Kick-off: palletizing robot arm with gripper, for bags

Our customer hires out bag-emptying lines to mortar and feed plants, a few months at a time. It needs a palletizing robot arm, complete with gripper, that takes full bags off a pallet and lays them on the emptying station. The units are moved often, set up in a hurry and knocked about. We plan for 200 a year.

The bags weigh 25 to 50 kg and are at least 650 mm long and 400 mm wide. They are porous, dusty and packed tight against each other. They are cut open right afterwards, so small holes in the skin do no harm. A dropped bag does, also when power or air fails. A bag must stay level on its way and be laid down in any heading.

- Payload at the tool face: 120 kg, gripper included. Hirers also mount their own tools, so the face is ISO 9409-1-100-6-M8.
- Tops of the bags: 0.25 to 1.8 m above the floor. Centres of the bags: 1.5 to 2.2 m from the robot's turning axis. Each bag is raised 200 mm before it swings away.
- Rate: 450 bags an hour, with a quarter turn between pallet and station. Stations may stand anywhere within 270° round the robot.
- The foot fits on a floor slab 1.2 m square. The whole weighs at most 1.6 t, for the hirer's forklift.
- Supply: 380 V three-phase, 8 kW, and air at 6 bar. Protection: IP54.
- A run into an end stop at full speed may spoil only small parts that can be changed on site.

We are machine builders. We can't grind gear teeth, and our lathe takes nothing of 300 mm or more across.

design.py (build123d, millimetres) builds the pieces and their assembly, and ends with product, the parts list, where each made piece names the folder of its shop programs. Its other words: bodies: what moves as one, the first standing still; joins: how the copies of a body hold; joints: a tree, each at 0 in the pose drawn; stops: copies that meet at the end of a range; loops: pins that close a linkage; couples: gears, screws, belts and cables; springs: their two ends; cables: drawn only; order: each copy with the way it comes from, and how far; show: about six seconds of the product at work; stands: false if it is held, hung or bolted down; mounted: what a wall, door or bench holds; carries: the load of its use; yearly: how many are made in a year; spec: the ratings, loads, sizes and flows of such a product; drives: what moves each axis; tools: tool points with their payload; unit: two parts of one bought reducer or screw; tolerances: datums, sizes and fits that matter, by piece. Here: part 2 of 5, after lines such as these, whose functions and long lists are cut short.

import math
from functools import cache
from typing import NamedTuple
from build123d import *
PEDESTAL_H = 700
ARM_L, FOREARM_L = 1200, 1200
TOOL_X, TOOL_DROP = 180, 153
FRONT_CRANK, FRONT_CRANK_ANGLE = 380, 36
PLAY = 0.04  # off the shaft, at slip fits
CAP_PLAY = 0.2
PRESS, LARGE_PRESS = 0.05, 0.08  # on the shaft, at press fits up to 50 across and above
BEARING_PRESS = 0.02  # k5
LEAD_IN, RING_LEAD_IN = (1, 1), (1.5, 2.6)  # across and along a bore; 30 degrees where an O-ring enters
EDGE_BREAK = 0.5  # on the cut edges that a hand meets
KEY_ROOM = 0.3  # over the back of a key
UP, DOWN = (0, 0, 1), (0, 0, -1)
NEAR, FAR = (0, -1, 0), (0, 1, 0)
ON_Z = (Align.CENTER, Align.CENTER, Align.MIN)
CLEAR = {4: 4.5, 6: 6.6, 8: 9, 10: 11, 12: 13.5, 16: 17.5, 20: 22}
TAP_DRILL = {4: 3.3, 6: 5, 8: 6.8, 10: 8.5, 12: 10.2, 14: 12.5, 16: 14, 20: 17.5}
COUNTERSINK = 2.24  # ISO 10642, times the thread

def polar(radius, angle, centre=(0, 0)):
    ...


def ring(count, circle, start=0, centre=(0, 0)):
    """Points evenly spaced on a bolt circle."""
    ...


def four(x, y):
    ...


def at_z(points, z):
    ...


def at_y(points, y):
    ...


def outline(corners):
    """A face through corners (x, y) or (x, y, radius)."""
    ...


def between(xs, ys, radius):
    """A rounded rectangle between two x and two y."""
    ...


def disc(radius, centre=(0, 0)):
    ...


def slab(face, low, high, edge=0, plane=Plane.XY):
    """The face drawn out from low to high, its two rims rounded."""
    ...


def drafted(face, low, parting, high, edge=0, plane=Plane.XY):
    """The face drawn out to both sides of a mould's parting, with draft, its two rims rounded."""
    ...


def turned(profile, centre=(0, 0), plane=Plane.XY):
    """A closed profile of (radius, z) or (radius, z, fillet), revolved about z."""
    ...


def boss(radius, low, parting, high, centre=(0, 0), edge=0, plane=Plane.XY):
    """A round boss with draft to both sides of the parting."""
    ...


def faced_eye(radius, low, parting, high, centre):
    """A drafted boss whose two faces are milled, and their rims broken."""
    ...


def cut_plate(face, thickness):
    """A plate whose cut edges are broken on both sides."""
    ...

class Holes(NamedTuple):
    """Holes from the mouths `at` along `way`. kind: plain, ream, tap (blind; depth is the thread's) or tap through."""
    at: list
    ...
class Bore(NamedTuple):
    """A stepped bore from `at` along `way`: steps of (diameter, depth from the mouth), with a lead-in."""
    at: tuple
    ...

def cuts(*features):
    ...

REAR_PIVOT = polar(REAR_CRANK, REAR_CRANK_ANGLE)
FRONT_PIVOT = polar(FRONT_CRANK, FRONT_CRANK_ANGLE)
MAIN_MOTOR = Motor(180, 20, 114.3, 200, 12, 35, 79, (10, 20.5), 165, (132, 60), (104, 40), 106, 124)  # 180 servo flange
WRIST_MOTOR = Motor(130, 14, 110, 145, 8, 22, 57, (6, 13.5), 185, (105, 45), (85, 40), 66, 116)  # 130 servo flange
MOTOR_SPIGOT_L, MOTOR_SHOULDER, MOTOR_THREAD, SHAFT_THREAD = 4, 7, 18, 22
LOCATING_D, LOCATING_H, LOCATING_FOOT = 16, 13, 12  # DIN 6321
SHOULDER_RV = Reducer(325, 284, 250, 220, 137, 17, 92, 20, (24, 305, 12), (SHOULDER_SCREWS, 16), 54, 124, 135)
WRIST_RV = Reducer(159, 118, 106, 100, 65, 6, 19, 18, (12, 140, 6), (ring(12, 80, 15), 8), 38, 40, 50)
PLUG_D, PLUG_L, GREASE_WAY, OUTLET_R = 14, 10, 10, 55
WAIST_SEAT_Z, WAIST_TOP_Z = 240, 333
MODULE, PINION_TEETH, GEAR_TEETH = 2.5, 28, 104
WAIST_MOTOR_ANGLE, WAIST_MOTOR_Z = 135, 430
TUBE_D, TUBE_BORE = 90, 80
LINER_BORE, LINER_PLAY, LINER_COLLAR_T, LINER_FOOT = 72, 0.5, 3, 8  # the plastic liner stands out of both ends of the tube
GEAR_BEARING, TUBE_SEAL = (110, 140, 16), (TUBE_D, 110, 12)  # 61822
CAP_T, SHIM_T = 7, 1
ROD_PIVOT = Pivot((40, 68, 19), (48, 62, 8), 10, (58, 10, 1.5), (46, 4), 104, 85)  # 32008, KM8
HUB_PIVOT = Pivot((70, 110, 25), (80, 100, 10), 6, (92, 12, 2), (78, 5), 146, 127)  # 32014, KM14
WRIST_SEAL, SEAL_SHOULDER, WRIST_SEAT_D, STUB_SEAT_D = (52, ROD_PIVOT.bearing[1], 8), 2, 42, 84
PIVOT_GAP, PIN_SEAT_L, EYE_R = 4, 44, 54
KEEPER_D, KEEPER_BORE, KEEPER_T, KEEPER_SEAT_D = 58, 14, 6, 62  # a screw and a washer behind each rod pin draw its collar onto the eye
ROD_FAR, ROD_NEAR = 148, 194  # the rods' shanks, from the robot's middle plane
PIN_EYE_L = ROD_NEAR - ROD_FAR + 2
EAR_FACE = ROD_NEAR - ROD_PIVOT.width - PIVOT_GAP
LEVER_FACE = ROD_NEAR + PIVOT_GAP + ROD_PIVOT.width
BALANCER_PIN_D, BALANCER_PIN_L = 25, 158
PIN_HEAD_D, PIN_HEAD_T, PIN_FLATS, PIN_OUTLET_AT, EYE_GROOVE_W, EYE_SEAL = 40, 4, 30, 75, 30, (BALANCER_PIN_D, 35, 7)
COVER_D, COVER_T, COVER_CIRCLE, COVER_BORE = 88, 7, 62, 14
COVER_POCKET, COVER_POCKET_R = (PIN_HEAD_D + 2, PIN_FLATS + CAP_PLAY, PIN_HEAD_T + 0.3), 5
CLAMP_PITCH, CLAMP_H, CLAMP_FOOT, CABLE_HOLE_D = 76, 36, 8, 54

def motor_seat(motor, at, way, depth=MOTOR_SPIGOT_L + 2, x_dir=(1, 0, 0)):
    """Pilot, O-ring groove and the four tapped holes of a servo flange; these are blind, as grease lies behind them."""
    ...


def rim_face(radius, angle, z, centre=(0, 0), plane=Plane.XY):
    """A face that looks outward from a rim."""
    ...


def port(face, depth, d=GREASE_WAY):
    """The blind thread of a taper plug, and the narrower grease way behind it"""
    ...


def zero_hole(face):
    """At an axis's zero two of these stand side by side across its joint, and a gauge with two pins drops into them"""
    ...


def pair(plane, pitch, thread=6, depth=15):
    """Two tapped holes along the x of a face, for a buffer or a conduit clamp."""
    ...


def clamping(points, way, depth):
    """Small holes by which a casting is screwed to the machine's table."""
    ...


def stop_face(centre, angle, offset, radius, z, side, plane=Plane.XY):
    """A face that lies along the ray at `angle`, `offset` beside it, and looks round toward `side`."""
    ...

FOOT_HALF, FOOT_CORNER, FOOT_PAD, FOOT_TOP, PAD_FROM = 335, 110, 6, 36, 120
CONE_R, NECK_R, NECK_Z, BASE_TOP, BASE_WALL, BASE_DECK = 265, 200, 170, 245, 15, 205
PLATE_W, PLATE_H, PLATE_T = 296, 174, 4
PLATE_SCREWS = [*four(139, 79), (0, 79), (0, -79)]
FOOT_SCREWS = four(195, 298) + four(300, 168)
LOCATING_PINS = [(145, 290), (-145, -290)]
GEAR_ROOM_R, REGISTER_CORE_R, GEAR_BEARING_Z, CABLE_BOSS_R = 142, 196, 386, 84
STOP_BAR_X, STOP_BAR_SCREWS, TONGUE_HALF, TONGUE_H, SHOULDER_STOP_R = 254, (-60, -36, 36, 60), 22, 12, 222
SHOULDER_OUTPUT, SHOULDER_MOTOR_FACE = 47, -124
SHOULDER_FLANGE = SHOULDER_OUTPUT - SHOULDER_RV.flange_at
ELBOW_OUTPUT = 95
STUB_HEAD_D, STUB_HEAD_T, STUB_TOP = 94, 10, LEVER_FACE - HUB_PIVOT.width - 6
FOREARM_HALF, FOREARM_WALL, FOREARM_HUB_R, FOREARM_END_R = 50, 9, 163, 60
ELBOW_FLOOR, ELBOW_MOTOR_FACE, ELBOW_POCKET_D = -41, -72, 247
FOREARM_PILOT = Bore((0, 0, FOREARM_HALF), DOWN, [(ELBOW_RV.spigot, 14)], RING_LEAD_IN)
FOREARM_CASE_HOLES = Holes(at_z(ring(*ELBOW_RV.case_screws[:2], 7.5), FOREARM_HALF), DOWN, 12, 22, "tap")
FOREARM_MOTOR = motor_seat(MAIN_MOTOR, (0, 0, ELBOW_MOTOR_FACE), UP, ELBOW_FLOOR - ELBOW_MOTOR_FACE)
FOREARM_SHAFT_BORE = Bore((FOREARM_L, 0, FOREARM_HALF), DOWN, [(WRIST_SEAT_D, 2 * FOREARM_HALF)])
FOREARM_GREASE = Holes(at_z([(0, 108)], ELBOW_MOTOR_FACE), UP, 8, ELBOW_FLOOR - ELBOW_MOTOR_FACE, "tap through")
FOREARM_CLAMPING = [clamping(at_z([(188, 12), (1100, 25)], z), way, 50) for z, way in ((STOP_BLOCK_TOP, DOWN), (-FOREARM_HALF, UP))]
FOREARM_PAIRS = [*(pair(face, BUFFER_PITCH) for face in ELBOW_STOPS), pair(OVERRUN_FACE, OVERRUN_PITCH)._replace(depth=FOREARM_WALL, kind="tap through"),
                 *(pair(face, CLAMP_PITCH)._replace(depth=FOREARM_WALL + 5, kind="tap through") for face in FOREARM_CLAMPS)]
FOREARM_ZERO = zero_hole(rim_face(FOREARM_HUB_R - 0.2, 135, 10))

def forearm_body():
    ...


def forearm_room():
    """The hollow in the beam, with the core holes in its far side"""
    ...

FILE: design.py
def forearm_pocket():
    r = ELBOW_POCKET_D / 2
    return turned([(0, FOREARM_HALF), (r + 1, FOREARM_HALF), (r - 1, ELBOW_FLOOR, 1.5), (54, ELBOW_FLOOR), (54, ELBOW_MOTOR_FACE), (0, ELBOW_MOTOR_FACE)])


def make_forearm():
    with BuildPart() as part:
        add(forearm_body())
        add([forearm_room(), forearm_pocket()], mode=Mode.SUBTRACT)
        add(cuts(FOREARM_PILOT, FOREARM_CASE_HOLES, *FOREARM_MOTOR, FOREARM_SHAFT_BORE, FOREARM_GREASE, FOREARM_ZERO, *FOREARM_PAIRS,
                 *FOREARM_CLAMPING), mode=Mode.SUBTRACT)
    return part.part


# ---------------------------------------------------------------- elbow lever and levelling rods
LEVER_FAR, LEVER_PARTING, LEVER_NEAR, LEVER_HUB_R = 207, 236, 265, 78
LEVER_SIDE = [(-290, 222, 10), (-40, 140, 520), (170, 172, 330), (292, 262, 10), (322, 190, 10), (150, 92, 330), (62, -42, 10), (-52, -50, 10),
              (-125, 72, 260), (-305, 140, 10)]
LEVER_POCKETS = [[(8, 92, 7), (55, 122, 50), (150, 112, 6), (84, 36, 7), (58, 76, 70)], [(-34, 90, 7), (-78, 52, 7), (-165, 132, 6), (-40, 120, 7)]]
LEVER_RIB = [(34, 66), (70, 96, 40), (136, 86), (130, 76), (73, 85, 30), (42, 58)]  # across the front pocket
LEVER_BACK_POCKETS = [[(-236, 188, 7), (-12, 130, 7), (-12, 94, 7), (-82, 50, 7), (-122, 90, 40), (-242, 134, 7)],
                      [(4, 130, 7), (160, 156, 100), (238, 205, 7), (250, 170, 7), (140, 104, 100), (88, 36, 7), (54, 80, 40), (4, 94, 7)]]
# The conduit's clamp stands over the front arm on a bent bracket, whose flange is screwed to the near face. Its sizes are in the clamp's frame.
LEVER_CLAMP = stop_face((0, 0), FRONT_CRANK_ANGLE, 65, 278, LEVER_PARTING, 1)
ANGLE_T, ANGLE_HALF, ANGLE_BACK, ANGLE_FLANGE_X, ANGLE_DROP = 6, 47, 24, (-7, 47), 51
ANGLE_FLANGE_Y, ANGLE_SCREWS_AT, ANGLE_PITCH = LEVER_PARTING - LEVER_NEAR, (21, -39), 30
ANGLE_HOLES = pair(Plane.XY, CLAMP_PITCH)._replace(depth=ANGLE_T, kind="tap through")
LEVER_EYES = [((0, 0, LEVER_FACE), HUB_PIVOT), ((*REAR_PIVOT, LEVER_FACE), ROD_PIVOT), ((*FRONT_PIVOT, LEVER_FACE), ROD_PIVOT)]
LEVER_BORES = [pivot.bore(at, DOWN) for at, pivot in LEVER_EYES]
LEVER_CAP_HOLES = [pivot.screws(at, DOWN) for at, pivot in LEVER_EYES]
LEVER_PAIR = pair(Plane(LEVER_CLAMP.from_local_coords((ANGLE_SCREWS_AT[0], ANGLE_FLANGE_Y, ANGLE_SCREWS_AT[1])), x_dir=LEVER_CLAMP.x_dir, z_dir=UP), ANGLE_PITCH,
                  depth=17)
LEVER_CLAMPING = clamping(at_z([(112, 100), (-110, 108)], LEVER_NEAR), DOWN, LEVER_NEAR - LEVER_FAR)


@cache
def lever_body():
    with BuildPart() as part:
        add(drafted(outline(LEVER_SIDE), LEVER_FAR, LEVER_PARTING, LEVER_NEAR, 6))
        for pocket in LEVER_POCKETS:
            add(drafted(outline(pocket), LEVER_NEAR - 14, LEVER_NEAR + 1, LEVER_NEAR + 1, 3), mode=Mode.SUBTRACT)
        add(drafted(outline(LEVER_RIB), LEVER_NEAR - 16, LEVER_NEAR - 16, LEVER_NEAR - 3, 3))
        for pocket in LEVER_BACK_POCKETS:
            add(drafted(outline(pocket), LEVER_FAR - 1, LEVER_FAR - 1, LEVER_PARTING - 2, 4), mode=Mode.SUBTRACT)
        for (x, y, face), pivot in LEVER_EYES:
            add(faced_eye(LEVER_HUB_R if pivot is HUB_PIVOT else EYE_R, face - pivot.width, LEVER_PARTING, face, (x, y)))
    return part.part


def make_elbow_lever():
    with BuildPart() as part:
        add(lever_body())
        add(cuts(*LEVER_BORES, *LEVER_CAP_HOLES, LEVER_PAIR, LEVER_CLAMPING), mode=Mode.SUBTRACT)
        add(cuts(*(bore.far_mouth() for bore in LEVER_BORES)), mode=Mode.SUBTRACT)
    return part.part


def make_clamp_bracket():
    t, y = ANGLE_T, ANGLE_FLANGE_Y
    with BuildPart() as part:
        add(slab(outline([(-ANGLE_HALF, y + t, 4), (ANGLE_HALF, y + t), (ANGLE_HALF, ANGLE_BACK, 4), (-ANGLE_HALF, ANGLE_BACK, 4)]), -t, 0))
        add(slab(outline([(0, 0), (y - t, 0, 2 * t), (y - t, -ANGLE_DROP), (y, -ANGLE_DROP), (y, -t, t), (0, -t)]), *ANGLE_FLANGE_X, plane=Plane.YZ))
        fillet(part.edges().filter_by(Axis.Y).group_by(Axis.Z)[0], 4)
        with BuildSketch(Plane.XZ), Locations(ANGLE_SCREWS_AT), GridLocations(ANGLE_PITCH, 0, 2, 1):
            Circle(CLEAR[6] / 2)
        extrude(amount=t - y, mode=Mode.SUBTRACT)
        add(cuts(ANGLE_HOLES), mode=Mode.SUBTRACT)
    return part.part


ROD_PARTING, ROD_PANEL_DEPTH = (ROD_FAR + ROD_NEAR) / 2, 9
CURVED_ROD_BOW, CURVED_ROD_HALF, CURVED_ROD_R = 128, 37, 1400
TOP_ROD_HALF, ROD_FLANGE = 31, 10
TOP_ROD_RIBS, CURVED_ROD_RIBS, RIB_HALF = (96, 356, 614, 872, 1118), (86, 598, 1118), 7


def bowed(x0, x1, half, radius):
    """A strip of the curved rod between two x, half wide to each side of its centre line."""
    mid = ARM_L / 2
    slope = CURVED_ROD_BOW / mid
    bend = CURVED_ROD_R * math.sin(math.atan(slope))
    rise = lambda x: CURVED_ROD_BOW - slope * abs(x - mid)
    if x0 < mid - bend and x1 > mid + bend:
        return outline([(x0, rise(x0) - half, radius), (mid, CURVED_ROD_BOW - half, CURVED_ROD_R), (x1, rise(x1) - half, radius),
                        (x1, rise(x1) + half, radius), (mid, CURVED_ROD_BOW + half, CURVED_ROD_R), (x0, rise(x0) + half, radius)])
    # a panel from one eye to the crown
    eye, crown = (x0, x1) if x0 < mid - bend else (x1, x0)
    knee = mid + math.copysign(bend / 2, eye - mid)
    top = rise(knee)
    return outline([(eye, rise(eye) - half, radius), (knee, top - half, CURVED_ROD_R * 0.7), (crown, top - half, radius),
                    (crown, top + half, radius), (knee, top + half, CURVED_ROD_R * 0.7), (eye, rise(eye) + half, radius)])


def rod_body(shank, panels, bearing_x, pin_x):
    with BuildPart() as part:
        add(drafted(shank, ROD_FAR, ROD_PARTING, ROD_NEAR - 2, 4))
        for panel in panels:
            add(drafted(panel, ROD_NEAR - 2 - ROD_PANEL_DEPTH, ROD_NEAR, ROD_NEAR, 4), mode=Mode.SUBTRACT)
            add(drafted(panel, ROD_FAR - 1, ROD_FAR - 1, ROD_FAR + 2 * ROD_PANEL_DEPTH, 4), mode=Mode.SUBTRACT)
        add(faced_eye(EYE_R, ROD_NEAR - ROD_PIVOT.width, ROD_PARTING, ROD_NEAR, (bearing_x, 0)))
        add(faced_eye(EYE_R - 2, ROD_NEAR - PIN_EYE_L, ROD_PARTING, ROD_NEAR, (pin_x, 0)))
    return part.part


def rod_features(bearing_x, pin_x, y):
    eye, held = (bearing_x, 0, ROD_NEAR), clamping(at_z([(125, y), (1085, y)], ROD_NEAR), DOWN, ROD_NEAR - ROD_FAR)
    return ROD_PIVOT.bore(eye, DOWN), Bore((pin_x, 0, ROD_NEAR), DOWN, [(ROD_PIVOT.bearing[0], PIN_EYE_L)]), ROD_PIVOT.screws(eye, DOWN), held


CURVED_ROD_FEATURES, TOP_ROD_FEATURES = rod_features(0, ARM_L, 26), rod_features(FOREARM_L, 0, 0)


@cache
def curved_rod_body():
    half = CURVED_ROD_HALF - ROD_FLANGE
    panels = [bowed(a + RIB_HALF, b - RIB_HALF, half, half - 7) for a, b in zip(CURVED_ROD_RIBS, CURVED_ROD_RIBS[1:])]
    return rod_body(bowed(0, ARM_L, CURVED_ROD_HALF, 8), panels, 0, ARM_L)


@cache
def top_rod_body():
    half = TOP_ROD_HALF - ROD_FLANGE
    panels = [between((a + RIB_HALF, b - RIB_HALF), (-half, half), half - 1) for a, b in zip(TOP_ROD_RIBS, TOP_ROD_RIBS[1:])]
    return rod_body(between((0, FOREARM_L), (-TOP_ROD_HALF, TOP_ROD_HALF), 8), panels, FOREARM_L, 0)


def make_curved_rod():
    with BuildPart() as part:
        add(curved_rod_body())
        add(cuts(*CURVED_ROD_FEATURES), mode=Mode.SUBTRACT)
        add(cuts(*(bore.far_mouth() for bore in CURVED_ROD_FEATURES[:2])), mode=Mode.SUBTRACT)
    return part.part


def make_top_rod():
    with BuildPart() as part:
        add(top_rod_body())
        add(cuts(*TOP_ROD_FEATURES), mode=Mode.SUBTRACT)
        add(cuts(*(bore.far_mouth() for bore in TOP_ROD_FEATURES[:2])), mode=Mode.SUBTRACT)
    return part.part


# ---------------------------------------------------------------- wrist housing, upright about its pivot; its mould parts on the middle plane
CUP_R, CUP_WALL, CUP_BOTTOM, CUP_FLOOR = 115, 12, -49, -33
WRIST_BOSS_R, WRIST_BOSS_IN, WRIST_BOSS_OUT = 56, FOREARM_HALF + PIVOT_GAP, 120
WRIST_EYE_L = WRIST_BOSS_OUT - WRIST_BOSS_IN
WRIST_MOTOR_Z, WRIST_OUTPUT_Z, WRIST_NECK_R = -28, -135, 80
WRIST_FLANGE_Z = WRIST_OUTPUT_Z + WRIST_RV.flange_at + WRIST_RV.flange_t
CUP_RIM = [(-130, -60), (130, -60), (130, 58), (10, 78, 120), (-70, 112, 55), (-74, 215), (-130, 215)]  # (y, z)
WRIST_SIDE = [(0, CUP_BOTTOM), (TOOL_X + 5, CUP_BOTTOM), (TOOL_X + 5, 120), (285, 175), (FRONT_PIVOT[0], FRONT_PIVOT[1] + 30), (252, 250, 30), (150, 128, 330),
              (0, 48)]
WRIST_WINDOW = [(60, -2, 6), (170, -2, 6), (166, 98, 6), (60, 18, 6)]
EAR_BRACE = [(205, 105, 8), (300, 180, 8), (290, 250, 8), (250, 238, 8), (200, 176, 8)]
WRIST_PAD, WRIST_PAD_HOLES = ((82, 174), (-45, -8)), [(128 + x, z - 27) for x, z in four(34, 9)]
CUP_PAD, FORK_LUG = ((184, 216), (-6, 30)), [(30, -32), (82, -32), (84, -6, 8), (97, 2, 8), (96, 38, 10), (66, 42, 10), (58, 18, 8), (30, 18)]
# The overrun sensor on the forearm sees this cam on the far boss while the forearm is between 23 degrees above and 97 below level
CAM_R, CAM_ANGLES = 68, (82, 204)  # at the parting; the draft takes a degree off each end where the sensor looks
WRIST_CLAMP = Plane((92, CUP_R, 4), x_dir=UP, z_dir=FAR)
HOSE_BRACKET_FACE, HOSE_BRACKET_PITCH = Plane((160, CUP_R, 0), x_dir=UP, z_dir=FAR), 44
WRIST_EYES = [((0, -WRIST_BOSS_OUT, 0), FAR), ((0, WRIST_BOSS_OUT, 0), NEAR)]

WRIST_BORES = [Bore(at, way, [(ROD_PIVOT.bearing[1], WRIST_EYE_L - SEAL_SHOULDER), (ROD_PIVOT.seal[1], WRIST_EYE_L)]) for at, way in WRIST_EYES]
WRIST_CAP_HOLES = [ROD_PIVOT.screws(at, way) for at, way in WRIST_EYES]
EAR_FAR, EAR_EYE_L = 70, 44.5
WRIST_EAR_BORE = Bore((FRONT_PIVOT[0], -EAR_FACE, FRONT_PIVOT[1]), FAR, [(ROD_PIVOT.bearing[0], EAR_FACE - EAR_FAR)])
WRIST_KEEPER_SEAT = Bore((FRONT_PIVOT[0], -EAR_FAR, FRONT_PIVOT[1]), NEAR, [(KEEPER_SEAT_D, EAR_FACE - EAR_FAR - EAR_EYE_L)])
WRIST_PILOT = Bore((TOOL_X, 0, WRIST_FLANGE_Z), UP, [(WRIST_RV.spigot, 12), (WRIST_MOTOR.spigot, WRIST_MOTOR_Z - WRIST_FLANGE_Z)], RING_LEAD_IN)
WRIST_CASE_HOLES = Holes(at_z(ring(*WRIST_RV.case_screws[:2], 0, (TOOL_X, 0)), WRIST_FLANGE_Z), UP, 6, 15, "tap")
WRIST_MOTOR_SEAT = motor_seat(WRIST_MOTOR, (TOOL_X, 0, WRIST_MOTOR_Z), DOWN)
WRIST_GREASE = Holes([(*polar(WRIST_NECK_R + 0.5, 105, (TOOL_X, 0)), -74)], (*polar(-1, 105), 0), 8, WRIST_NECK_R - WRIST_MOTOR.spigot / 2 + 2, "tap through")
WRIST_ZERO = zero_hole(rim_face(WRIST_NECK_R, 135, -88, (TOOL_X, 0)))
WRIST_CLAMPING = [clamping(at_z([(84, 52), (84, -52), (277, 0)], CUP_FLOOR), DOWN, 28), clamping(at_y([WRIST_PAD_HOLES[1], (132, 34)], CUP_R), NEAR, CUP_WALL + 3),
                  clamping(at_y(WRIST_PAD_HOLES, -CUP_R - 2), FAR, CUP_WALL + 5)]  # they drain the cup too
WRIST_PAIRS = [pair(WRIST_CLAMP, CLAMP_PITCH), pair(HOSE_BRACKET_FACE, HOSE_BRACKET_PITCH)._replace(depth=CUP_WALL, kind="tap through")]


@cache
def wrist_body():
    axis, inner, side = (TOOL_X, 0), CUP_R - CUP_WALL, Plane.XZ
    behind_cup = slab(outline([(-10, -60), (TOOL_X, -60), (TOOL_X, 120), (400, 120), (400, 300), (-10, 300)]), -130, 130, plane=side)
    with BuildPart() as part:
        # the cup: round in front, rising toward the ear
        add(turned([(inner, CUP_FLOOR - 1), (CUP_R, CUP_FLOOR - 1), (CUP_R, 215), (inner, 215)], axis))
        add(slab(outline(CUP_RIM), TOOL_X, TOOL_X + 200, plane=Plane.YZ), mode=Mode.INTERSECT)
        add(drafted(outline([(TOOL_X - 10, 300), (TOOL_X - 10, 152), (252, 244), (252, 300)]), 0, 130, 130, plane=side), mode=Mode.SUBTRACT)
        add(turned([(0, WRIST_FLANGE_Z), (WRIST_NECK_R, WRIST_FLANGE_Z), (WRIST_NECK_R, -68, 6), (96, -57, 6), (CUP_R, CUP_BOTTOM - 1, 8),
                    (CUP_R, CUP_FLOOR), (88, CUP_FLOOR), (84, WRIST_MOTOR_Z), (0, WRIST_MOTOR_Z)], axis))
        add(drafted(between((65, TOOL_X - 10), (CUP_BOTTOM - 3, 0), 0), -inner - 1, 0, inner + 1, plane=side) & slab(disc(200, axis), -60, CUP_FLOOR))
        # side walls, pivot bosses and the ear of the levelling rod
        add(drafted(outline(WRIST_SIDE), inner, inner, CUP_R, plane=side) & behind_cup)
        add(drafted(outline(WRIST_WINDOW), inner - 1, CUP_R + 1, CUP_R + 1, plane=side), mode=Mode.SUBTRACT)
        add(drafted(between(*WRIST_PAD, 6), CUP_R - 1, CUP_R - 1, CUP_R + 2, plane=side))
        add(drafted(outline([(0, CUP_BOTTOM), (TOOL_X + 5, CUP_BOTTOM), (TOOL_X + 5, 60), (0, 52)]), -CUP_R, -inner, -inner, plane=side) & behind_cup)
        gusset = outline([(20, CUP_BOTTOM + 2), (100, CUP_BOTTOM + 2), (100, CUP_FLOOR + 4), (30, 0)])
        for s in (1, -1):
            add(boss(WRIST_BOSS_R, *sorted(s * z for z in (WRIST_BOSS_IN, inner + 2, WRIST_BOSS_OUT)), edge=2, plane=side))
            add(drafted(gusset, *sorted(s * z for z in (WRIST_BOSS_IN + 10, inner + 2, inner + 2)), plane=side))
        add(drafted(outline(FORK_LUG), WRIST_BOSS_IN + 12, WRIST_BOSS_IN + 24, WRIST_BOSS_IN + 24, plane=side))
        add(drafted(between(*CUP_PAD, 5), inner + 3, inner + 3, CUP_R + 3, plane=side) & slab(disc(CUP_R + 2, axis), CUP_BOTTOM, 60))
        sector = outline([(0, 0), *(polar(2 * CAM_R, a) for a in (CAM_ANGLES[0], sum(CAM_ANGLES) / 2, CAM_ANGLES[1]))])
        add(boss(CAM_R + 1, -inner - 8, -inner - 2, -WRIST_BOSS_IN, plane=side) & drafted(sector, -inner - 9, -inner - 2, -WRIST_BOSS_IN + 1, plane=side))
        add(drafted(outline(EAR_BRACE), EAR_FAR + 4, EAR_FAR + 4, inner + 2, plane=side) - slab(disc(inner + 1, axis), 0, 300))
        add(boss(EYE_R + 2, EAR_FAR, EAR_FAR + 4, EAR_FACE, FRONT_PIVOT, 3, side))
    return part.part


def make_wrist_housing():
    with BuildPart() as part:
        add(wrist_body())
        add(cuts(WRIST_PILOT, *WRIST_BORES, WRIST_EAR_BORE), mode=Mode.SUBTRACT)
        add(cuts(*WRIST_CAP_HOLES, WRIST_CASE_HOLES, *WRIST_MOTOR_SEAT, WRIST_GREASE, WRIST_ZERO, *WRIST_PAIRS, *WRIST_CLAMPING, WRIST_KEEPER_SEAT),
            mode=Mode.SUBTRACT)
    return part.part


# ---------------------------------------------------------------- pedestal
PEDESTAL_L, PEDESTAL_W, PEDESTAL_TOP_T, PEDESTAL_FOOT_T, PEDESTAL_WALL_T, PEDESTAL_BEND_R = 900, 840, 25, 20, 6, 10
# The base's feet stand on four seats, which are milled in one plane after welding, within 0.2, and stay bare of paint
SEAT_FROM, SEAT_TO, PEDESTAL_SEAT_Z = PAD_FROM - 8, FOOT_HALF + 4, PEDESTAL_TOP_T - 2
PEDESTAL_SEAT = [(x, y, 12) for x, y in ((SEAT_FROM, SEAT_FROM), (SEAT_TO, SEAT_FROM), (SEAT_TO, SEAT_TO - FOOT_CORNER), (SEAT_TO - FOOT_CORNER, SEAT_TO),
                                         (SEAT_FROM, SEAT_TO))]
FOOT_RIM, FOOT_INSET, ANCHOR_D, PEDESTAL_HOLE_D = 90, 50, 24, 420
ANCHORS = four(PEDESTAL_L / 2 + 50, 300) + four(330, PEDESTAL_W / 2 + 50)
PEDESTAL_CORNER = (PEDESTAL_L / 2 - 8, PEDESTAL_W / 2 - 8)  # leaves a land for the weld
PEDESTAL_WALL_H = PEDESTAL_H - PEDESTAL_SEAT_Z - PEDESTAL_FOOT_T
PEDESTAL_HOLES = Holes(at_z(FOOT_SCREWS, PEDESTAL_SEAT_Z), DOWN, 20, PEDESTAL_SEAT_Z, "tap through")
PEDESTAL_PIN_HOLES = Holes(at_z(LOCATING_PINS, PEDESTAL_SEAT_Z), DOWN, LOCATING_FOOT, PEDESTAL_SEAT_Z, "ream")
PEDESTAL_CLAMPING = clamping(at_z(ring(4, 600), PEDESTAL_TOP_T), DOWN, PEDESTAL_TOP_T + 3)
ANCHOR_HOLES = Holes(at_z(ANCHORS, PEDESTAL_FOOT_T), DOWN, ANCHOR_D, PEDESTAL_FOOT_T, countersink=ANCHOR_D + 2 * EDGE_BREAK)


def pedestal_top_plan():
    with BuildSketch() as plan:
        RectangleRounded(PEDESTAL_L, PEDESTAL_W, PEDESTAL_BEND_R + PEDESTAL_WALL_T)
        Circle(PEDESTAL_HOLE_D / 2, mode=Mode.SUBTRACT)
    return plan.face()


def make_pedestal_top():
    with BuildPart() as part:
        extrude(pedestal_top_plan(), PEDESTAL_TOP_T, dir=UP)
        with BuildSketch(Plane.XY.offset(PEDESTAL_SEAT_Z)), PolarLocations(0, 4):
            add(outline(PEDESTAL_SEAT))
        extrude(amount=PEDESTAL_TOP_T, mode=Mode.SUBTRACT)
        underside, *_, top = part.faces().filter_by(Plane.XY).sort_by(Axis.Z)
        chamfer(underside.edges() + top.edges(), EDGE_BREAK)
        add(cuts(PEDESTAL_HOLES, PEDESTAL_PIN_HOLES, PEDESTAL_CLAMPING), mode=Mode.SUBTRACT)
    return part.part


def make_pedestal_wall():
    """Two sides of the box, bent to an L. One upright edge makes the box's corner; the others lie in the welds."""
    (x, y), t, r = PEDESTAL_CORNER, PEDESTAL_WALL_T, PEDESTAL_BEND_R
    with BuildPart() as part:
        extrude(outline([(t - x, -y), (x, -y, r + t), (x, y), (x - t, y), (x - t, t - y, r), (t - x, t - y)]), PEDESTAL_WALL_H)
        chamfer(part.edges().filter_by(Axis.Z).sort_by_distance((x, y, 0))[0], EDGE_BREAK)
    return part.part


def pedestal_foot_plan():
    with BuildSketch() as plan:
        RectangleRounded(PEDESTAL_L + 2 * FOOT_RIM, PEDESTAL_W + 2 * FOOT_RIM, 30)
        RectangleRounded(PEDESTAL_L - 2 * FOOT_INSET, PEDESTAL_W - 2 * FOOT_INSET, 40, mode=Mode.SUBTRACT)
    return plan.face()


def make_pedestal_foot():
    with BuildPart() as part:
        add(cut_plate(pedestal_foot_plan(), PEDESTAL_FOOT_T))
        add(cuts(ANCHOR_HOLES), mode=Mode.SUBTRACT)
    return part.part


# ---------------------------------------------------------------- connector plate and its board; z points out of the base
PLUGS, PLUG_CUTOUT, PLUG_SCREWS = [(98, 0), (46, 0)], (35, 82), four(16, 51.5)  # cut-out of a 16B heavy-duty housing
AIR_INLET, AIR_INLET_D = (6, 42), 16
BUTTONS, BUTTON_D = [(-30 - 25 * k, 46) for k in range(4)], 12
BOARD_AT, BOARD_L, BOARD_W, BOARD_T, BOARD_HOLES, STANDOFF_H = (-52, -28), 124, 62, 1.6, four(56, 25), 10
BATTERY_AT, BATTERY_PITCH, BATTERY_LEAD_D = (-60, 18), 70, 6  # outside, so that it is changed with the power on
PLATE_EARTH_AT, FITTING_FOOT = (-8, 18), 4
BOARD_INLET, BOARD_BUTTONS, BOARD_BRAKES = (47, 0), (-12, -22), [(-36 + 19 * k, 21) for k in range(4)]  # its sockets
STANDOFF_HOLE = 7.1
BATTERY_SCREWS = [(BATTERY_AT[0] + s * BATTERY_PITCH / 2, BATTERY_AT[1]) for s in (-1, 1)]
PLATE_STANDOFFS = [(BOARD_AT[0] + x, BOARD_AT[1] + y) for x, y in BOARD_HOLES]
PLATE_PLUG_HOLES = Holes(at_z([(a + x, b + y) for a, b in PLUGS for x, y in PLUG_SCREWS], PLATE_T), DOWN, 4, PLATE_T, "tap through")
PLATE_BATTERY_HOLES = Holes(at_z(BATTERY_SCREWS, PLATE_T), DOWN, 4, PLATE_T, "tap through")
PLATE_EARTH_HOLE = Holes(at_z([PLATE_EARTH_AT], 0), UP, 4, PLATE_T, "tap through")
PLATE_STANDOFF_HOLES = Holes(at_z(PLATE_STANDOFFS, PLATE_T), DOWN, STANDOFF_HOLE, PLATE_T, "ream")


def make_connector_plate():
    with BuildPart() as part:
        with BuildSketch():
            RectangleRounded(PLATE_W, PLATE_H, 6)
            with Locations(PLUGS):
                RectangleRounded(*PLUG_CUTOUT, 2, mode=Mode.SUBTRACT)
            for points, d in ((PLATE_SCREWS, CLEAR[6]), (BUTTONS, BUTTON_D + 0.2), ([AIR_INLET], AIR_INLET_D + 0.3), ([BATTERY_AT], BATTERY_LEAD_D)):
                with Locations(points):
                    Circle(d / 2, mode=Mode.SUBTRACT)
        extrude(amount=PLATE_T)
        add(cuts(PLATE_PLUG_HOLES, PLATE_BATTERY_HOLES, PLATE_EARTH_HOLE, PLATE_STANDOFF_HOLES), mode=Mode.SUBTRACT)
    return part.part

def make_brake_release_board():
    with BuildPart() as part:
        with BuildSketch():
            Rectangle(BOARD_L, BOARD_W)
            with Locations(BOARD_HOLES):
                Circle(4.3 / 2, mode=Mode.SUBTRACT)
        extrude(amount=BOARD_T)
    return part.part


# ---------------------------------------------------------------- turned pieces
class Round(NamedTuple):
    """Outside and bore of a turned piece as steps (diameter, from z, to z), rising in z."""
    outside: list
    bore: list = []
    edge: float = 0.5  # the lead-in at each end of a step

    def line(self, inside=False):
        """The steps as points (radius, z), with every outer corner chamfered."""
        steps, out, points = (self.bore, -1, []) if inside else (self.outside, 1, [])
        for k, (d, z0, z1) in enumerate(steps):
            for z, way, other in ((z0, 1, steps[k - 1] if k else None), (z1, -1, steps[k + 1] if k + 1 < len(steps) else None)):
                blind = inside and other is None and self.outside[0][1] < z < self.outside[-1][2]
                c = 0 if blind else self.edge if other is None else min(self.edge, max(out * (d - other[0]) / 4, 0))
                points += [(d / 2 - out * c, z), (d / 2, z + way * c)][::way] if c > 0.2 else [(d / 2, z)]
        return points


def revolved(shape):
    low, high = shape.outside[0][1], shape.outside[-1][2]
    with BuildPart() as part:
        add(turned([(0, low), *shape.line(), (0, high)]))
        if shape.bore:
            add(turned([(0, shape.bore[0][1]), *shape.line(True), (0, shape.bore[-1][2])]), mode=Mode.SUBTRACT)
    return part.part


def threaded_end(pivot, start, length):
    """A journal that ends just inside its last bearing, the thread's relief, and the thread that carries the support ring and the locknut."""
    d, pitch = pivot.bearing[0], pivot.nut[2]
    relief, end = 2 * pitch + 1, start + length
    return [(d, start, end - relief), (d - 2 * pitch, end - relief, end), (d, end, end + pivot.spigot + 1)]


def cage_step(pivot, journal):
    """The shoulder of an inner bearing, which clears its cage."""
    return pivot.cage[0], journal - pivot.cage[1], journal


def mirrored(steps):
    return [(d, -z1, -z0) for d, z0, z1 in reversed(steps)]


PIN_JOURNAL = PIVOT_GAP + ROD_PIVOT.seal[2] + ROD_PIVOT.cage[1]
STUB_JOURNAL = LEVER_FACE - HUB_PIVOT.spigot - HUB_PIVOT.stack
WRIST_JOURNAL = WRIST_BOSS_OUT - ROD_PIVOT.spigot - ROD_PIVOT.bearing[2]
GEAR_Z, GEAR_T, GEAR_PILOT_D, GEAR_CIRCLE, GEAR_BORE = 347, 33, 120, 160, TUBE_D + 6
PINION_Z, PINION_T, PINION_HUB_D = 350, 34, 52
# Off the teeth of each gear. Of the mesh's 0.32, the centre distance (165 +-0.08) takes 0.06, and the run-out that hardening leaves up to 0.12.
BACKLASH = 0.16
FLANGE_D, FLANGE_PILOT_D, FLANGE_BORE, FLANGE_CIRCLE, ADAPTER_T = 125, 40, 63, 100, 12  # ISO 9409-1-100-6-M8
FLANGE_T, FLANGE_BORE_L = WRIST_OUTPUT_Z + TOOL_DROP, 6
TUBE_TOP = WAIST_MOTOR_Z - 5
GUIDE_D, GUIDE_STOP_D, BUSH_D, BUSH_SEAT_D, BUSH_L, PLATE_TRAVEL = 12, 15, 24, 20, 36, 100
PICK_LIFT = 90  # the plate's lift at which its sensor ends the descent; the rest is overtravel
CROSS_T, GUIDE_L, STOP_RING_T, GUIDE_WASHER_T = 10, 240, 6, 4
HOOK_SHAFT_D, HOOK_SHAFT_L, KEY, KEY_L = 25, 384, (8, 8.5, 15.5), 240  # key: width, floor and back from the axis

ROD_PIN = Round([(ROD_PIVOT.bearing[0] + PRESS, -PIN_SEAT_L, 0), (ROD_PIVOT.seal[0], 0, PIVOT_GAP + ROD_PIVOT.seal[2]), cage_step(ROD_PIVOT, PIN_JOURNAL),
                 *threaded_end(ROD_PIVOT, PIN_JOURNAL, ROD_PIVOT.stack)], edge=1)
# The seals' lands are narrower than the seats that follow them, or go through no bore at all.
ELBOW_SHAFT = Round([(STUB_HEAD_D, ELBOW_OUTPUT + 1, ELBOW_OUTPUT + 1 + STUB_HEAD_T), (STUB_SEAT_D + LARGE_PRESS, ELBOW_OUTPUT + 1 + STUB_HEAD_T, STUB_TOP),
                     (HUB_PIVOT.seal[0], STUB_TOP, STUB_JOURNAL - HUB_PIVOT.cage[1]), cage_step(HUB_PIVOT, STUB_JOURNAL),
                     *threaded_end(HUB_PIVOT, STUB_JOURNAL, HUB_PIVOT.stack)], edge=1)
# The wrist's shaft slides in by hand up to its collar; the far locknut clamps the forearm between that and the sleeve.
WRIST_SHAFT = Round([*mirrored(threaded_end(ROD_PIVOT, FOREARM_HALF - 2, WRIST_JOURNAL + ROD_PIVOT.bearing[2] - FOREARM_HALF + 2)),
                     (WRIST_SEAT_D - PLAY, 2 - FOREARM_HALF, FOREARM_HALF), (WRIST_SEAL[0], FOREARM_HALF, WRIST_JOURNAL),
                     *threaded_end(ROD_PIVOT, WRIST_JOURNAL, ROD_PIVOT.bearing[2])], edge=1)
WRIST_SLEEVE = Round([(WRIST_SEAL[0], FOREARM_HALF, WRIST_JOURNAL)], [(ROD_PIVOT.bearing[0] + PLAY, FOREARM_HALF, WRIST_JOURNAL)], 1)
CABLE_TUBE = Round([(TUBE_D + LARGE_PRESS, BASE_DECK + 2, WAIST_SEAT_Z), (TUBE_D + 4, WAIST_SEAT_Z, WAIST_SEAT_Z + 8),
                    (TUBE_D, WAIST_SEAT_Z + 8, TUBE_TOP)], [(TUBE_BORE, BASE_DECK + 2, TUBE_TOP)], 1)
LINER_Z = (BASE_DECK - LINER_FOOT, TUBE_TOP + LINER_COLLAR_T)
TUBE_LINER = Round([(TUBE_BORE - LINER_PLAY, LINER_Z[0], TUBE_TOP), (TUBE_D - 2, TUBE_TOP, LINER_Z[1])], [(LINER_BORE, *LINER_Z)], 1)
CENTRE_GEAR = Round([(MODULE * (GEAR_TEETH + 2), GEAR_Z, GEAR_Z + GEAR_T), (GEAR_BEARING[0] + 8, GEAR_Z + GEAR_T, GEAR_BEARING_Z),
                     (GEAR_BEARING[0] + BEARING_PRESS, GEAR_BEARING_Z, GEAR_BEARING_Z + GEAR_BEARING[2])],
                    [(GEAR_PILOT_D, GEAR_Z, GEAR_Z + 5), (GEAR_BORE, GEAR_Z + 5, GEAR_BEARING_Z + GEAR_BEARING[2])])
WAIST_PINION = Round([(MODULE * (PINION_TEETH + 2), PINION_Z, PINION_Z + PINION_T), (PINION_HUB_D, PINION_Z + PINION_T, WAIST_MOTOR_Z - MOTOR_SHOULDER)],
                     [(MAIN_MOTOR.shaft, PINION_Z, WAIST_MOTOR_Z - MOTOR_SHOULDER)])
BALANCER_PIN = Round([(BALANCER_PIN_D - PLAY, 0, BALANCER_PIN_L), (PIN_HEAD_D, BALANCER_PIN_L, BALANCER_PIN_L + PIN_HEAD_T)])
PIN_COVER = Round([(COVER_D, 0, COVER_T)], [(COVER_BORE, 0, COVER_T)])
TOOL_FLANGE = Round([(FLANGE_D, 0, FLANGE_T), (FLANGE_PILOT_D - PLAY, FLANGE_T, FLANGE_T + 3)], [(FLANGE_BORE, 0, FLANGE_BORE_L)])
TOOL_ADAPTER = Round([(FLANGE_PILOT_D - CAP_PLAY / 2, -5, 0), (FLANGE_D + 3, 0, ADAPTER_T), (FLANGE_BORE - CAP_PLAY / 2, ADAPTER_T, ADAPTER_T + 5)],
                     [(26, -5, ADAPTER_T + 5)])
GUIDE_BUSH = Round([(BUSH_D, -BUSH_L, 0), (BUSH_SEAT_D + PRESS, 0, CROSS_T)], [(GUIDE_D, -BUSH_L, CROSS_T)])
GUIDE_STEP = GUIDE_L - CROSS_T - BUSH_L - PLATE_TRAVEL
GUIDE_TOP = GUIDE_L + STOP_RING_T
GUIDE_ROD = Round([(GUIDE_STOP_D, 0, GUIDE_STEP), (GUIDE_D - 0.08, GUIDE_STEP, GUIDE_TOP), (6.4, GUIDE_TOP, GUIDE_TOP + 2), (8, GUIDE_TOP + 2, GUIDE_TOP + 16)])
HOOK_SHAFT = Round([(HOOK_SHAFT_D - PLAY / 2, -HOOK_SHAFT_L / 2, HOOK_SHAFT_L / 2)], edge=1)

GEAR_HOLES = Holes(at_z(ring(6, GEAR_CIRCLE), GEAR_Z + GEAR_T), DOWN, CLEAR[8], GEAR_T, counterbore=(15, 13))
ROD_PIN_HOLE = Holes([(0, 0, -PIN_SEAT_L)], UP, 12, 27, "tap")
BALANCER_PIN_PULLER = Holes([(0, 0, BALANCER_PIN_L + PIN_HEAD_T)], DOWN, 8, 14, "tap")  # it takes the grease nipple too
BALANCER_PIN_WAYS = [Holes(BALANCER_PIN_PULLER.at, DOWN, TAP_DRILL[8], PIN_HEAD_T + PIN_OUTLET_AT + 2),
                     Holes([(0, BALANCER_PIN_D / 2, BALANCER_PIN_L - PIN_OUTLET_AT)], NEAR, 3, BALANCER_PIN_D / 2)]
COVER_HOLES = Holes(at_z(ring(3, COVER_CIRCLE, 90), COVER_T), DOWN, CLEAR[6], COVER_T, countersink=6 * COUNTERSINK)
FLANGE_SCREWS, FLANGE_DOWEL = ring(6, FLANGE_CIRCLE, 30), [(FLANGE_CIRCLE / 2, 0)]
FLANGE_HOLES = [Holes(at_z(WRIST_RV.output_screws[0], 0), UP, CLEAR[8], FLANGE_T, counterbore=(14, 9)),
                Holes(at_z(FLANGE_SCREWS, 0), UP, 8, FLANGE_T, "tap through"), Holes(at_z(FLANGE_DOWEL, 0), UP, 8, 9, "ream")]
FLANGE_OUTLET = Holes([(0, 0, FLANGE_BORE_L)], UP, PLUG_D, FLANGE_T + 3 - FLANGE_BORE_L, "tap through")
FLANGE_ZERO = zero_hole(rim_face(FLANGE_D / 2, 135, FLANGE_T / 2))
ADAPTER_HOLES = [Holes(at_z(FLANGE_SCREWS, ADAPTER_T), DOWN, CLEAR[8], ADAPTER_T), Holes(at_z(FLANGE_DOWEL, ADAPTER_T), DOWN, 8, ADAPTER_T, "ream")]
GUIDE_ROD_HOLE = Holes([(0, 0, 0)], UP, 6, 13, "tap")


def cap_shape(pivot):
    foot = SHIM_T - pivot.spigot
    return Round([(pivot.bearing[1] - CAP_PLAY, foot, 0), (pivot.cap_d, 0, CAP_T)], [(pivot.seal[1], foot, 2)])


def cap_holes(pivot):
    return Holes(at_z(ring(6, pivot.cap_circle, 30), CAP_T), DOWN, CLEAR[6], CAP_T, countersink=6 * COUNTERSINK)


def spacer_shape(pivot):
    return Round([(pivot.bearing[0] + 12, 0, pivot.spacer)], [(pivot.bearing[0] + 0.2, 0, pivot.spacer)])


def support_shape(pivot):
    """The ring that keeps a locknut off the outer bearing's cage"""
    return Round([(pivot.cage[0], 0, pivot.cage[1])], [(pivot.bearing[0] + 0.2, 0, pivot.cage[1])], 0)


def drilled(shape, *holes):
    with BuildPart() as part:
        add(revolved(shape))
        add(cuts(*holes), mode=Mode.SUBTRACT)
    return part.part


def make_rod_pin():
    return drilled(ROD_PIN, ROD_PIN_HOLE)


def make_elbow_shaft():
    return revolved(ELBOW_SHAFT)


def make_wrist_shaft():
    return revolved(WRIST_SHAFT)


def make_wrist_sleeve():
    return revolved(WRIST_SLEEVE)


def make_cable_tube():
    return revolved(CABLE_TUBE)


def make_tube_liner():
    return revolved(TUBE_LINER)


def make_pivot_cap():
    return drilled(cap_shape(ROD_PIVOT), cap_holes(ROD_PIVOT))


def make_hub_cap():
    return drilled(cap_shape(HUB_PIVOT), cap_holes(HUB_PIVOT))


def make_pivot_spacer():
    return revolved(spacer_shape(ROD_PIVOT))


def make_hub_spacer():
    return revolved(spacer_shape(HUB_PIVOT))


def make_pivot_ring():
    return revolved(support_shape(ROD_PIVOT))


def make_hub_ring():
    return revolved(support_shape(HUB_PIVOT))


def make_balancer_pin():
    with BuildPart() as part:
        add(drilled(BALANCER_PIN, BALANCER_PIN_PULLER))
        for way in BALANCER_PIN_WAYS:
            add(cuts(way), mode=Mode.SUBTRACT)
        with Locations((0, 0, BALANCER_PIN_L)), GridLocations(0, PIN_FLATS + PIN_HEAD_D, 1, 2):
            Box(PIN_HEAD_D, PIN_HEAD_D, PIN_HEAD_T, align=ON_Z, mode=Mode.SUBTRACT)
    return part.part


def make_pin_cover():
    length, width, depth = COVER_POCKET
    with BuildPart() as part:
        add(drilled(PIN_COVER, COVER_HOLES))
        with BuildSketch():
            RectangleRounded(length, width, COVER_POCKET_R)
        extrude(amount=depth, mode=Mode.SUBTRACT)
    return part.part


def make_tool_flange():
    return drilled(TOOL_FLANGE, *FLANGE_HOLES, FLANGE_OUTLET, FLANGE_ZERO)


def make_tool_adapter():
    return drilled(TOOL_ADAPTER, *ADAPTER_HOLES)


def make_guide_bush():
    return revolved(GUIDE_BUSH)


def make_guide_rod():
    return drilled(GUIDE_ROD, GUIDE_ROD_HOLE)


def make_hook_shaft():
    with BuildPart() as part:
        add(revolved(HOOK_SHAFT))
        with BuildSketch(Plane.YZ.offset(KEY[1])):
            SlotOverall(KEY_L, KEY[0], rotation=90)
        extrude(amount=HOOK_SHAFT_D, mode=Mode.SUBTRACT)
    return part.part


# ---------------------------------------------------------------- gears
def gear_outline(teeth):
    """Involute teeth of 20 degrees, the first one on +x."""
    pitch_r = MODULE * teeth / 2
    base_r, root_r, tip_r = pitch_r * math.cos(math.radians(20)), pitch_r - 1.25 * MODULE, pitch_r + MODULE + 0.5
    involute = lambda r: math.degrees(math.tan(a := math.acos(min(base_r / r, 1))) - a)
    half = lambda r: math.degrees((math.pi * MODULE / 2 - BACKLASH) / 2 / pitch_r) + involute(pitch_r) - involute(r)
    radii = [root_r, *(max(base_r, root_r + 1) + (tip_r - max(base_r, root_r + 1)) * k / 2 for k in range(3))]
    edges = []
    for k in range(teeth):
        a, b = k * 360 / teeth, (k + 1) * 360 / teeth
        rise, fall = ([Vector(*polar(r, a + s * half(r))) for r in radii] for s in (-1, 1))
        edges += [Edge.make_line(*rise[:2]), Edge.make_three_point_arc(*rise[1:]), Edge.make_line(rise[-1], fall[-1]), Edge.make_three_point_arc(*fall[:0:-1]),
                  Edge.make_line(fall[1], fall[0]), Edge.make_line(fall[0], Vector(*polar(root_r, b - half(root_r))))]
    return Face(Wire(edges))


def tooth_gaps(teeth):
    return disc(MODULE * (teeth + 6) / 2) - gear_outline(teeth)


def keyway(width, back):
    """A keyway along +x."""
    return between((0, back), (-width / 2, width / 2), 0)


def make_centre_gear():
    with BuildPart() as part:
        add(drilled(CENTRE_GEAR, GEAR_HOLES))
        extrude(Pos(0, 0, GEAR_Z) * tooth_gaps(GEAR_TEETH), GEAR_T, dir=UP, mode=Mode.SUBTRACT)
    return part.part


def make_waist_pinion():
    with BuildPart() as part:
        add(revolved(WAIST_PINION))
        extrude(Pos(0, 0, PINION_Z) * tooth_gaps(PINION_TEETH), PINION_T, dir=UP, mode=Mode.SUBTRACT)
        extrude(Pos(0, 0, PINION_Z) * keyway(MAIN_MOTOR.key[0], MAIN_MOTOR.key[1] + KEY_ROOM), WAIST_MOTOR_Z - PINION_Z, dir=UP, mode=Mode.SUBTRACT)
    return part.part


# ---------------------------------------------------------------- motor adapter, stop bar, hose bracket
BELL_FLANGE_T, BELL_R, BELL_ROOM = 15, 140, 28
BELL_H = SHOULDER_FLANGE - SHOULDER_RV.flange_t - SHOULDER_MOTOR_FACE
BELL_PILOT = Bore((0, 0, 0), UP, [(SHOULDER_RV.tail, BELL_ROOM), (MAIN_MOTOR.spigot, BELL_H)], RING_LEAD_IN)
BELL_MOTOR = motor_seat(MAIN_MOTOR, (0, 0, BELL_H), DOWN)
# Every other screw holds the reducer by itself, before the adapter is on and when it is taken off; their heads stand in notches
BELL_SCREWS, NOTCH_W, NOTCH_ANGLE = (SHOULDER_RV.case_screws[0] // 2, SHOULDER_RV.case_screws[1]), 20, 22.5
BELL_HOLES = Holes(at_z(ring(*BELL_SCREWS, 7.5), BELL_FLANGE_T), DOWN, CLEAR[12], BELL_FLANGE_T)
BELL_GREASE = Holes([(0, 102, BELL_H)], DOWN, 8, BELL_H - BELL_ROOM, "tap through")
BELL_VENT = port(Plane((0, -108, BELL_H)), BELL_H - BELL_ROOM, CLEAR[6])


def bell_profile(stock=0):
    rim, pilot = SHOULDER_RV.flange / 2 + 0.5, SHOULDER_RV.tail / 2 - stock
    lean = stock and 1
    return [(pilot, -stock), (rim, -stock), (rim - 0.5, BELL_FLANGE_T + stock), (BELL_R, BELL_FLANGE_T + stock), (BELL_R - 1, BELL_H + stock),
            (54.5, BELL_H + stock), (53.5, BELL_ROOM), (pilot - lean, BELL_ROOM)]


def make_motor_adapter():
    with BuildPart() as part:
        add(turned(bell_profile()))
        with BuildSketch(), PolarLocations(BELL_SCREWS[1] / 2 + NOTCH_W / 2, BELL_SCREWS[0], NOTCH_ANGLE):
            SlotCenterToCenter(NOTCH_W, NOTCH_W)
        extrude(amount=BELL_FLANGE_T, mode=Mode.SUBTRACT)
        flange, back, _, motor_face = part.faces().filter_by(Plane.XY).sort_by(Axis.Z)
        chamfer([e for f in (flange, back, motor_face) for e in f.outer_wire().edges()], EDGE_BREAK)
        add(cuts(BELL_PILOT), mode=Mode.SUBTRACT)
        add(cuts(*BELL_MOTOR, BELL_HOLES, BELL_GREASE, *BELL_VENT), mode=Mode.SUBTRACT)
    return part.part


# A run into the waist's stop at full speed and reach (2.3 kJ) bends the dog by about 40 degrees, at 85 to 110 kN, and the bar is then renewed.
# Its tongue takes that force into the turret, and its four screws the moment, with 31 kN on the outer one.
BAR_T, BAR_H, BAR_HALF, DOG_HALF, DOG_H, TONGUE_PLAY = 25, 35, 118, 18, 82, 0.3
HALF_BAR = [(DOG_HALF, -DOG_H, 5), (DOG_HALF, -BAR_H, 8), (BAR_HALF, -BAR_H, 8), (BAR_HALF, 0, 3), (TONGUE_HALF - TONGUE_PLAY, 0),
            (TONGUE_HALF - TONGUE_PLAY, TONGUE_H, 2)]
STOP_BAR = [*HALF_BAR, *((-x, y, *r) for x, y, *r in reversed(HALF_BAR))]
STOP_BAR_HOLES = Holes([(y, 0, BAR_T / 2) for y in STOP_BAR_SCREWS], NEAR, CLEAR[12], BAR_H)
HOSE_BRACKET = [(-32, -12, 6), (32, -12, 6), (32, 132, 12), (-8, 146, 12), (-46, 146, 12), (-150, 132, 6), (-150, 112, 6), (-62, 104, 20), (-32, 50, 20)]
HOSE_BRACKET_T, HOSE_HOLE, SOCKET_HOLE = 4, (-26, 126), (-76, 124)


def make_stop_bar():
    with BuildPart() as part:
        extrude(outline(STOP_BAR), BAR_T)
        add(cuts(STOP_BAR_HOLES), mode=Mode.SUBTRACT)
    return part.part


def make_hose_bracket():
    with BuildPart() as part:
        with BuildSketch():
            add(outline(HOSE_BRACKET))
            with GridLocations(HOSE_BRACKET_PITCH, 0, 2, 1):
                Circle(CLEAR[6] / 2, mode=Mode.SUBTRACT)
            with Locations(HOSE_HOLE, SOCKET_HOLE):
                Circle((AIR_INLET_D + 0.3) / 2, mode=Mode.SUBTRACT)
        extrude(amount=HOSE_BRACKET_T)
    return part.part


# ---------------------------------------------------------------- gripper; z = 0 is the top of its beam, y runs along the rails
RAIL_X, RAIL_Z, RAIL_W, RAIL_H, RAIL_L = 132, -217, 40, 80, 650
BEAM_W, BEAM_H, BEAM_WALL, BEAM_R, BEAM_L = 160, 70, 6, 10, 2 * RAIL_X + RAIL_W
SIDE_T, SIDE_HALF, SIDE_H, SIDE_SCREW_Y = 10, 85, 285, 68
VALVE_Z, VALVE_PITCH, VALVE_OUTLETS = -30, 44, [(x, z) for z in (7.5, 21) for x in (-22, 22)]
VALVE_FOOT, VALVE_INLET_Z, REGULATOR_L, G_QUARTER = -36, 17, 44, (13.2, 1.337)  # the inlet is G1/4: diameter, pitch
JUNCTION_FACE, JUNCTION_PITCH = Plane((30, BEAM_W / 2, -BEAM_H / 2), x_dir=(-1, 0, 0), z_dir=FAR), 116
JUNCTION_HALF, JUNCTION_PORTS, BOX_GRIP = 66, [14 * k for k in range(-3, 4)], 11
RAIL_BOTTOM = RAIL_Z - RAIL_H / 2
T_SLOT = [(4.1, 0), (4.1, 4.3), (10, 4.3), (10, 7.5), (4.5, 13)]  # half of a slot 8: across, deep
CROSS_Y, CROSS_W, CROSS_L, GUIDE_X = 302, 45, BEAM_L - 2, 73
SHAFT_Y, BLOCK_X, BLOCK_H, BLOCK_PITCH, BLOCK_FOOT, BLOCK_RING_IN = 160, 159, 36.5, 105, 15, 14  # UCP205
COLLAR_D, COLLAR_L = 40, 16  # DIN 705
RISER_X, RISER_L, RISER_T, RISER_PITCH = (118, 178), 140, 25, 64
SHAFT_Z = RAIL_BOTTOM - RISER_T - BLOCK_H
HOOK_X, HOOK_D, HOOK_ANGLE = (-102, -48, 48, 102), 10, 24
# A hook is bent about its shaft, so that it slides in through the hole that its point has made. Closed, it lies 43 deep in the bag, with 197 of its
# length under the skin and its point 24 under the plate; the two rows point at each other.
HOOK_START, HOOK_KNEE_R, HOOK_R, HOOK_ARC, HOOK_TIP, HOOK_BEVEL = 24, 25, 135, 47, 60, 7
HOOK_KNEE = 90 + math.degrees(math.asin(HOOK_KNEE_R / (HOOK_R - HOOK_KNEE_R)))
HOOK_SHANK = (HOOK_R - HOOK_KNEE_R) * math.sin(math.radians(HOOK_KNEE)) - HOOK_START
HOOK_POINT, HOOK_FACETS = 0.3, (45, 135, 225, 315)  # the needle is ground in four facets after bending
HOOK_FLAT_X, HOOK_FLAT_L, HOOK_FLAT_DEPTH = 38, 10, 0.4  # for the set screw
HUB_R, SEAT_T, SEAT_L, SEAT_W = 24, 20, 52, 30
CRANK_R, CRANK_ANGLE, CRANK_T, CRANK_PIN_D = 90, 36, 25, 16  # its pin goes in past the hooks' shanks
TRUNNION_Y, TRUNNION_Z, TRUNNION_D, CYLINDER_FLAT, CYLINDER_STROKE = 248, -175, 10, 37, 100
YOKE_T, YOKE_R, YOKE_PITCH, TRUNNION_L = 6, 10, 44, 8
PRESS_W, PRESS_L, PRESS_T, SLOT_W = 290, 700, 3, 15
SLOT_Y = (60, 282)  # the hooks swing in them at every lift of the plate, up to their closed points
PRESS_Z = RAIL_BOTTOM - GUIDE_L
SPRING = dict(wire=1.5, outer=20, active_coils=24, free_length=208, fitted_length=GUIDE_L - CROSS_T - BUSH_L)

BEAM_HOLES = [Holes(at_z(FLANGE_SCREWS, 0), DOWN, CLEAR[8], BEAM_WALL), Holes(at_z(FLANGE_DOWEL, 0), DOWN, 8, BEAM_WALL, "ream")]
BEAM_PILOT = Bore((0, 0, 0), DOWN, [(FLANGE_PILOT_D, BEAM_WALL)])
BEAM_ACCESS = Holes(at_z([*FLANGE_SCREWS, (0, 0)], -BEAM_H), UP, 18, BEAM_WALL)  # to the tool's screws and the wrist's grease plug
BEAM_PAIR = pair(JUNCTION_FACE, JUNCTION_PITCH)._replace(depth=BEAM_WALL, kind="tap through")
SIDE_SCREWS = [(y, RAIL_Z + z) for y, z in four(SIDE_SCREW_Y, RAIL_H / 4)]
SIDE_HOLES = [Holes(at_z(SIDE_SCREWS, SIDE_T), DOWN, CLEAR[8], SIDE_T),
              Holes(at_z([(s * VALVE_PITCH / 2, VALVE_Z - 28) for s in (-1, 1)], SIDE_T), DOWN, 6, SIDE_T, "tap through")]
CROSS_HOLES = [Holes(at_z([(s * RAIL_X, 0) for s in (-1, 1)], CROSS_T), DOWN, CLEAR[8], CROSS_T),
               Holes(at_z([(s * GUIDE_X, 0) for s in (-1, 1)], CROSS_T), DOWN, BUSH_SEAT_D, CROSS_T, "ream"),
               Holes(at_z([(s * YOKE_PITCH / 2, 0) for s in (-1, 1)], CROSS_T), DOWN, 6, CROSS_T, "tap through")]
RISER_HOLES = [Holes([(RAIL_X, s * RISER_PITCH / 2, 0) for s in (-1, 1)], UP, CLEAR[8], RISER_T, counterbore=(15, RISER_T - 10)),
               Holes([(BLOCK_X, s * BLOCK_PITCH / 2, 0) for s in (-1, 1)], UP, 10, RISER_T, "tap through")]
SEAT_OUTLINE = [(HUB_R, HUB_R, 12), (-HUB_R + 6, HUB_R, 12), (-HUB_R - 6, SEAT_W / 2, 12), (-SEAT_L, SEAT_W / 2, 4), (-SEAT_L, -SEAT_W / 2, 4),
                (-HUB_R - 6, -SEAT_W / 2, 12), (-HUB_R + 6, -HUB_R, 12), (HUB_R, -HUB_R, 12)]
SEAT_HOLES = [Holes([(0, 0, SEAT_T)], DOWN, HOOK_SHAFT_D, SEAT_T, "ream"), Holes([(-SEAT_L, 0, SEAT_T / 2)], (1, 0, 0), HOOK_D + 0.1, SEAT_L - HOOK_START),
              Holes([(HUB_R, 0, SEAT_T / 2)], (-1, 0, 0), 8, HUB_R - HOOK_SHAFT_D / 2 + 1, "tap through"),
              Holes([(-HOOK_FLAT_X, SEAT_W / 2, SEAT_T / 2)], NEAR, 8, SEAT_W / 2 - 2, "tap through")]
CRANK_PIN = polar(CRANK_R, 180 + CRANK_ANGLE - HOOK_ANGLE)
CRANK_OUTLINE = [(HUB_R, HUB_R + 2, 14), (-20, HUB_R + 2, 40), (CRANK_PIN[0] - 11, CRANK_PIN[1] + 20, 16), (CRANK_PIN[0] - 21, CRANK_PIN[1] - 13, 16),
                 (-12, -HUB_R - 2, 30), (HUB_R, -HUB_R - 2, 14)]
CRANK_HOLES = [Holes([(0, 0, CRANK_T)], DOWN, HOOK_SHAFT_D, CRANK_T, "ream"), Holes(at_z([CRANK_PIN], CRANK_T), DOWN, CRANK_PIN_D, CRANK_T, "ream"),
               Holes([(HUB_R, 0, CRANK_T / 2)], (-1, 0, 0), 8, HUB_R - HOOK_SHAFT_D / 2 + 1, "tap through")]
YOKE_HALF = CYLINDER_FLAT + 0.5
YOKE_EYE = (CROSS_Y - TRUNNION_Y, TRUNNION_Z - RAIL_BOTTOM)
YOKE_EAR = [(-21, YOKE_T + YOKE_R), (21, YOKE_T + YOKE_R), (21, 28, 8), (YOKE_EYE[0] + 22, YOKE_EYE[1] - 2, 14), (YOKE_EYE[0] - 4, YOKE_EYE[1] + 22, 14),
            (-21, 40, 20)]
YOKE_HOLES = [Holes([(-YOKE_HALF - YOKE_T, *YOKE_EYE)], (1, 0, 0), TRUNNION_D, 2 * (YOKE_HALF + YOKE_T), "ream"),
              Holes([(s * YOKE_PITCH / 2, 0, 0) for s in (-1, 1)], UP, CLEAR[6], YOKE_T)]
PRESS_SCREWS = [*four(GUIDE_X, CROSS_Y), (GUIDE_X, 0), (-GUIDE_X, 0)]


def make_gripper_beam():
    with BuildPart() as part:
        with BuildSketch(Plane.YZ), Locations((0, -BEAM_H / 2)):
            RectangleRounded(BEAM_W, BEAM_H, BEAM_R)
            RectangleRounded(BEAM_W - 2 * BEAM_WALL, BEAM_H - 2 * BEAM_WALL, BEAM_R - BEAM_WALL, mode=Mode.SUBTRACT)
        extrude(amount=BEAM_L / 2, both=True)
        add(cuts(*BEAM_HOLES, BEAM_PILOT, BEAM_ACCESS, BEAM_PAIR), mode=Mode.SUBTRACT)
    return part.part


def make_side_plate():
    with BuildPart() as part:
        extrude(between((-SIDE_HALF, SIDE_HALF), (-SIDE_H, 5), 4), SIDE_T)
        add(cuts(*SIDE_HOLES), mode=Mode.SUBTRACT)
    return part.part
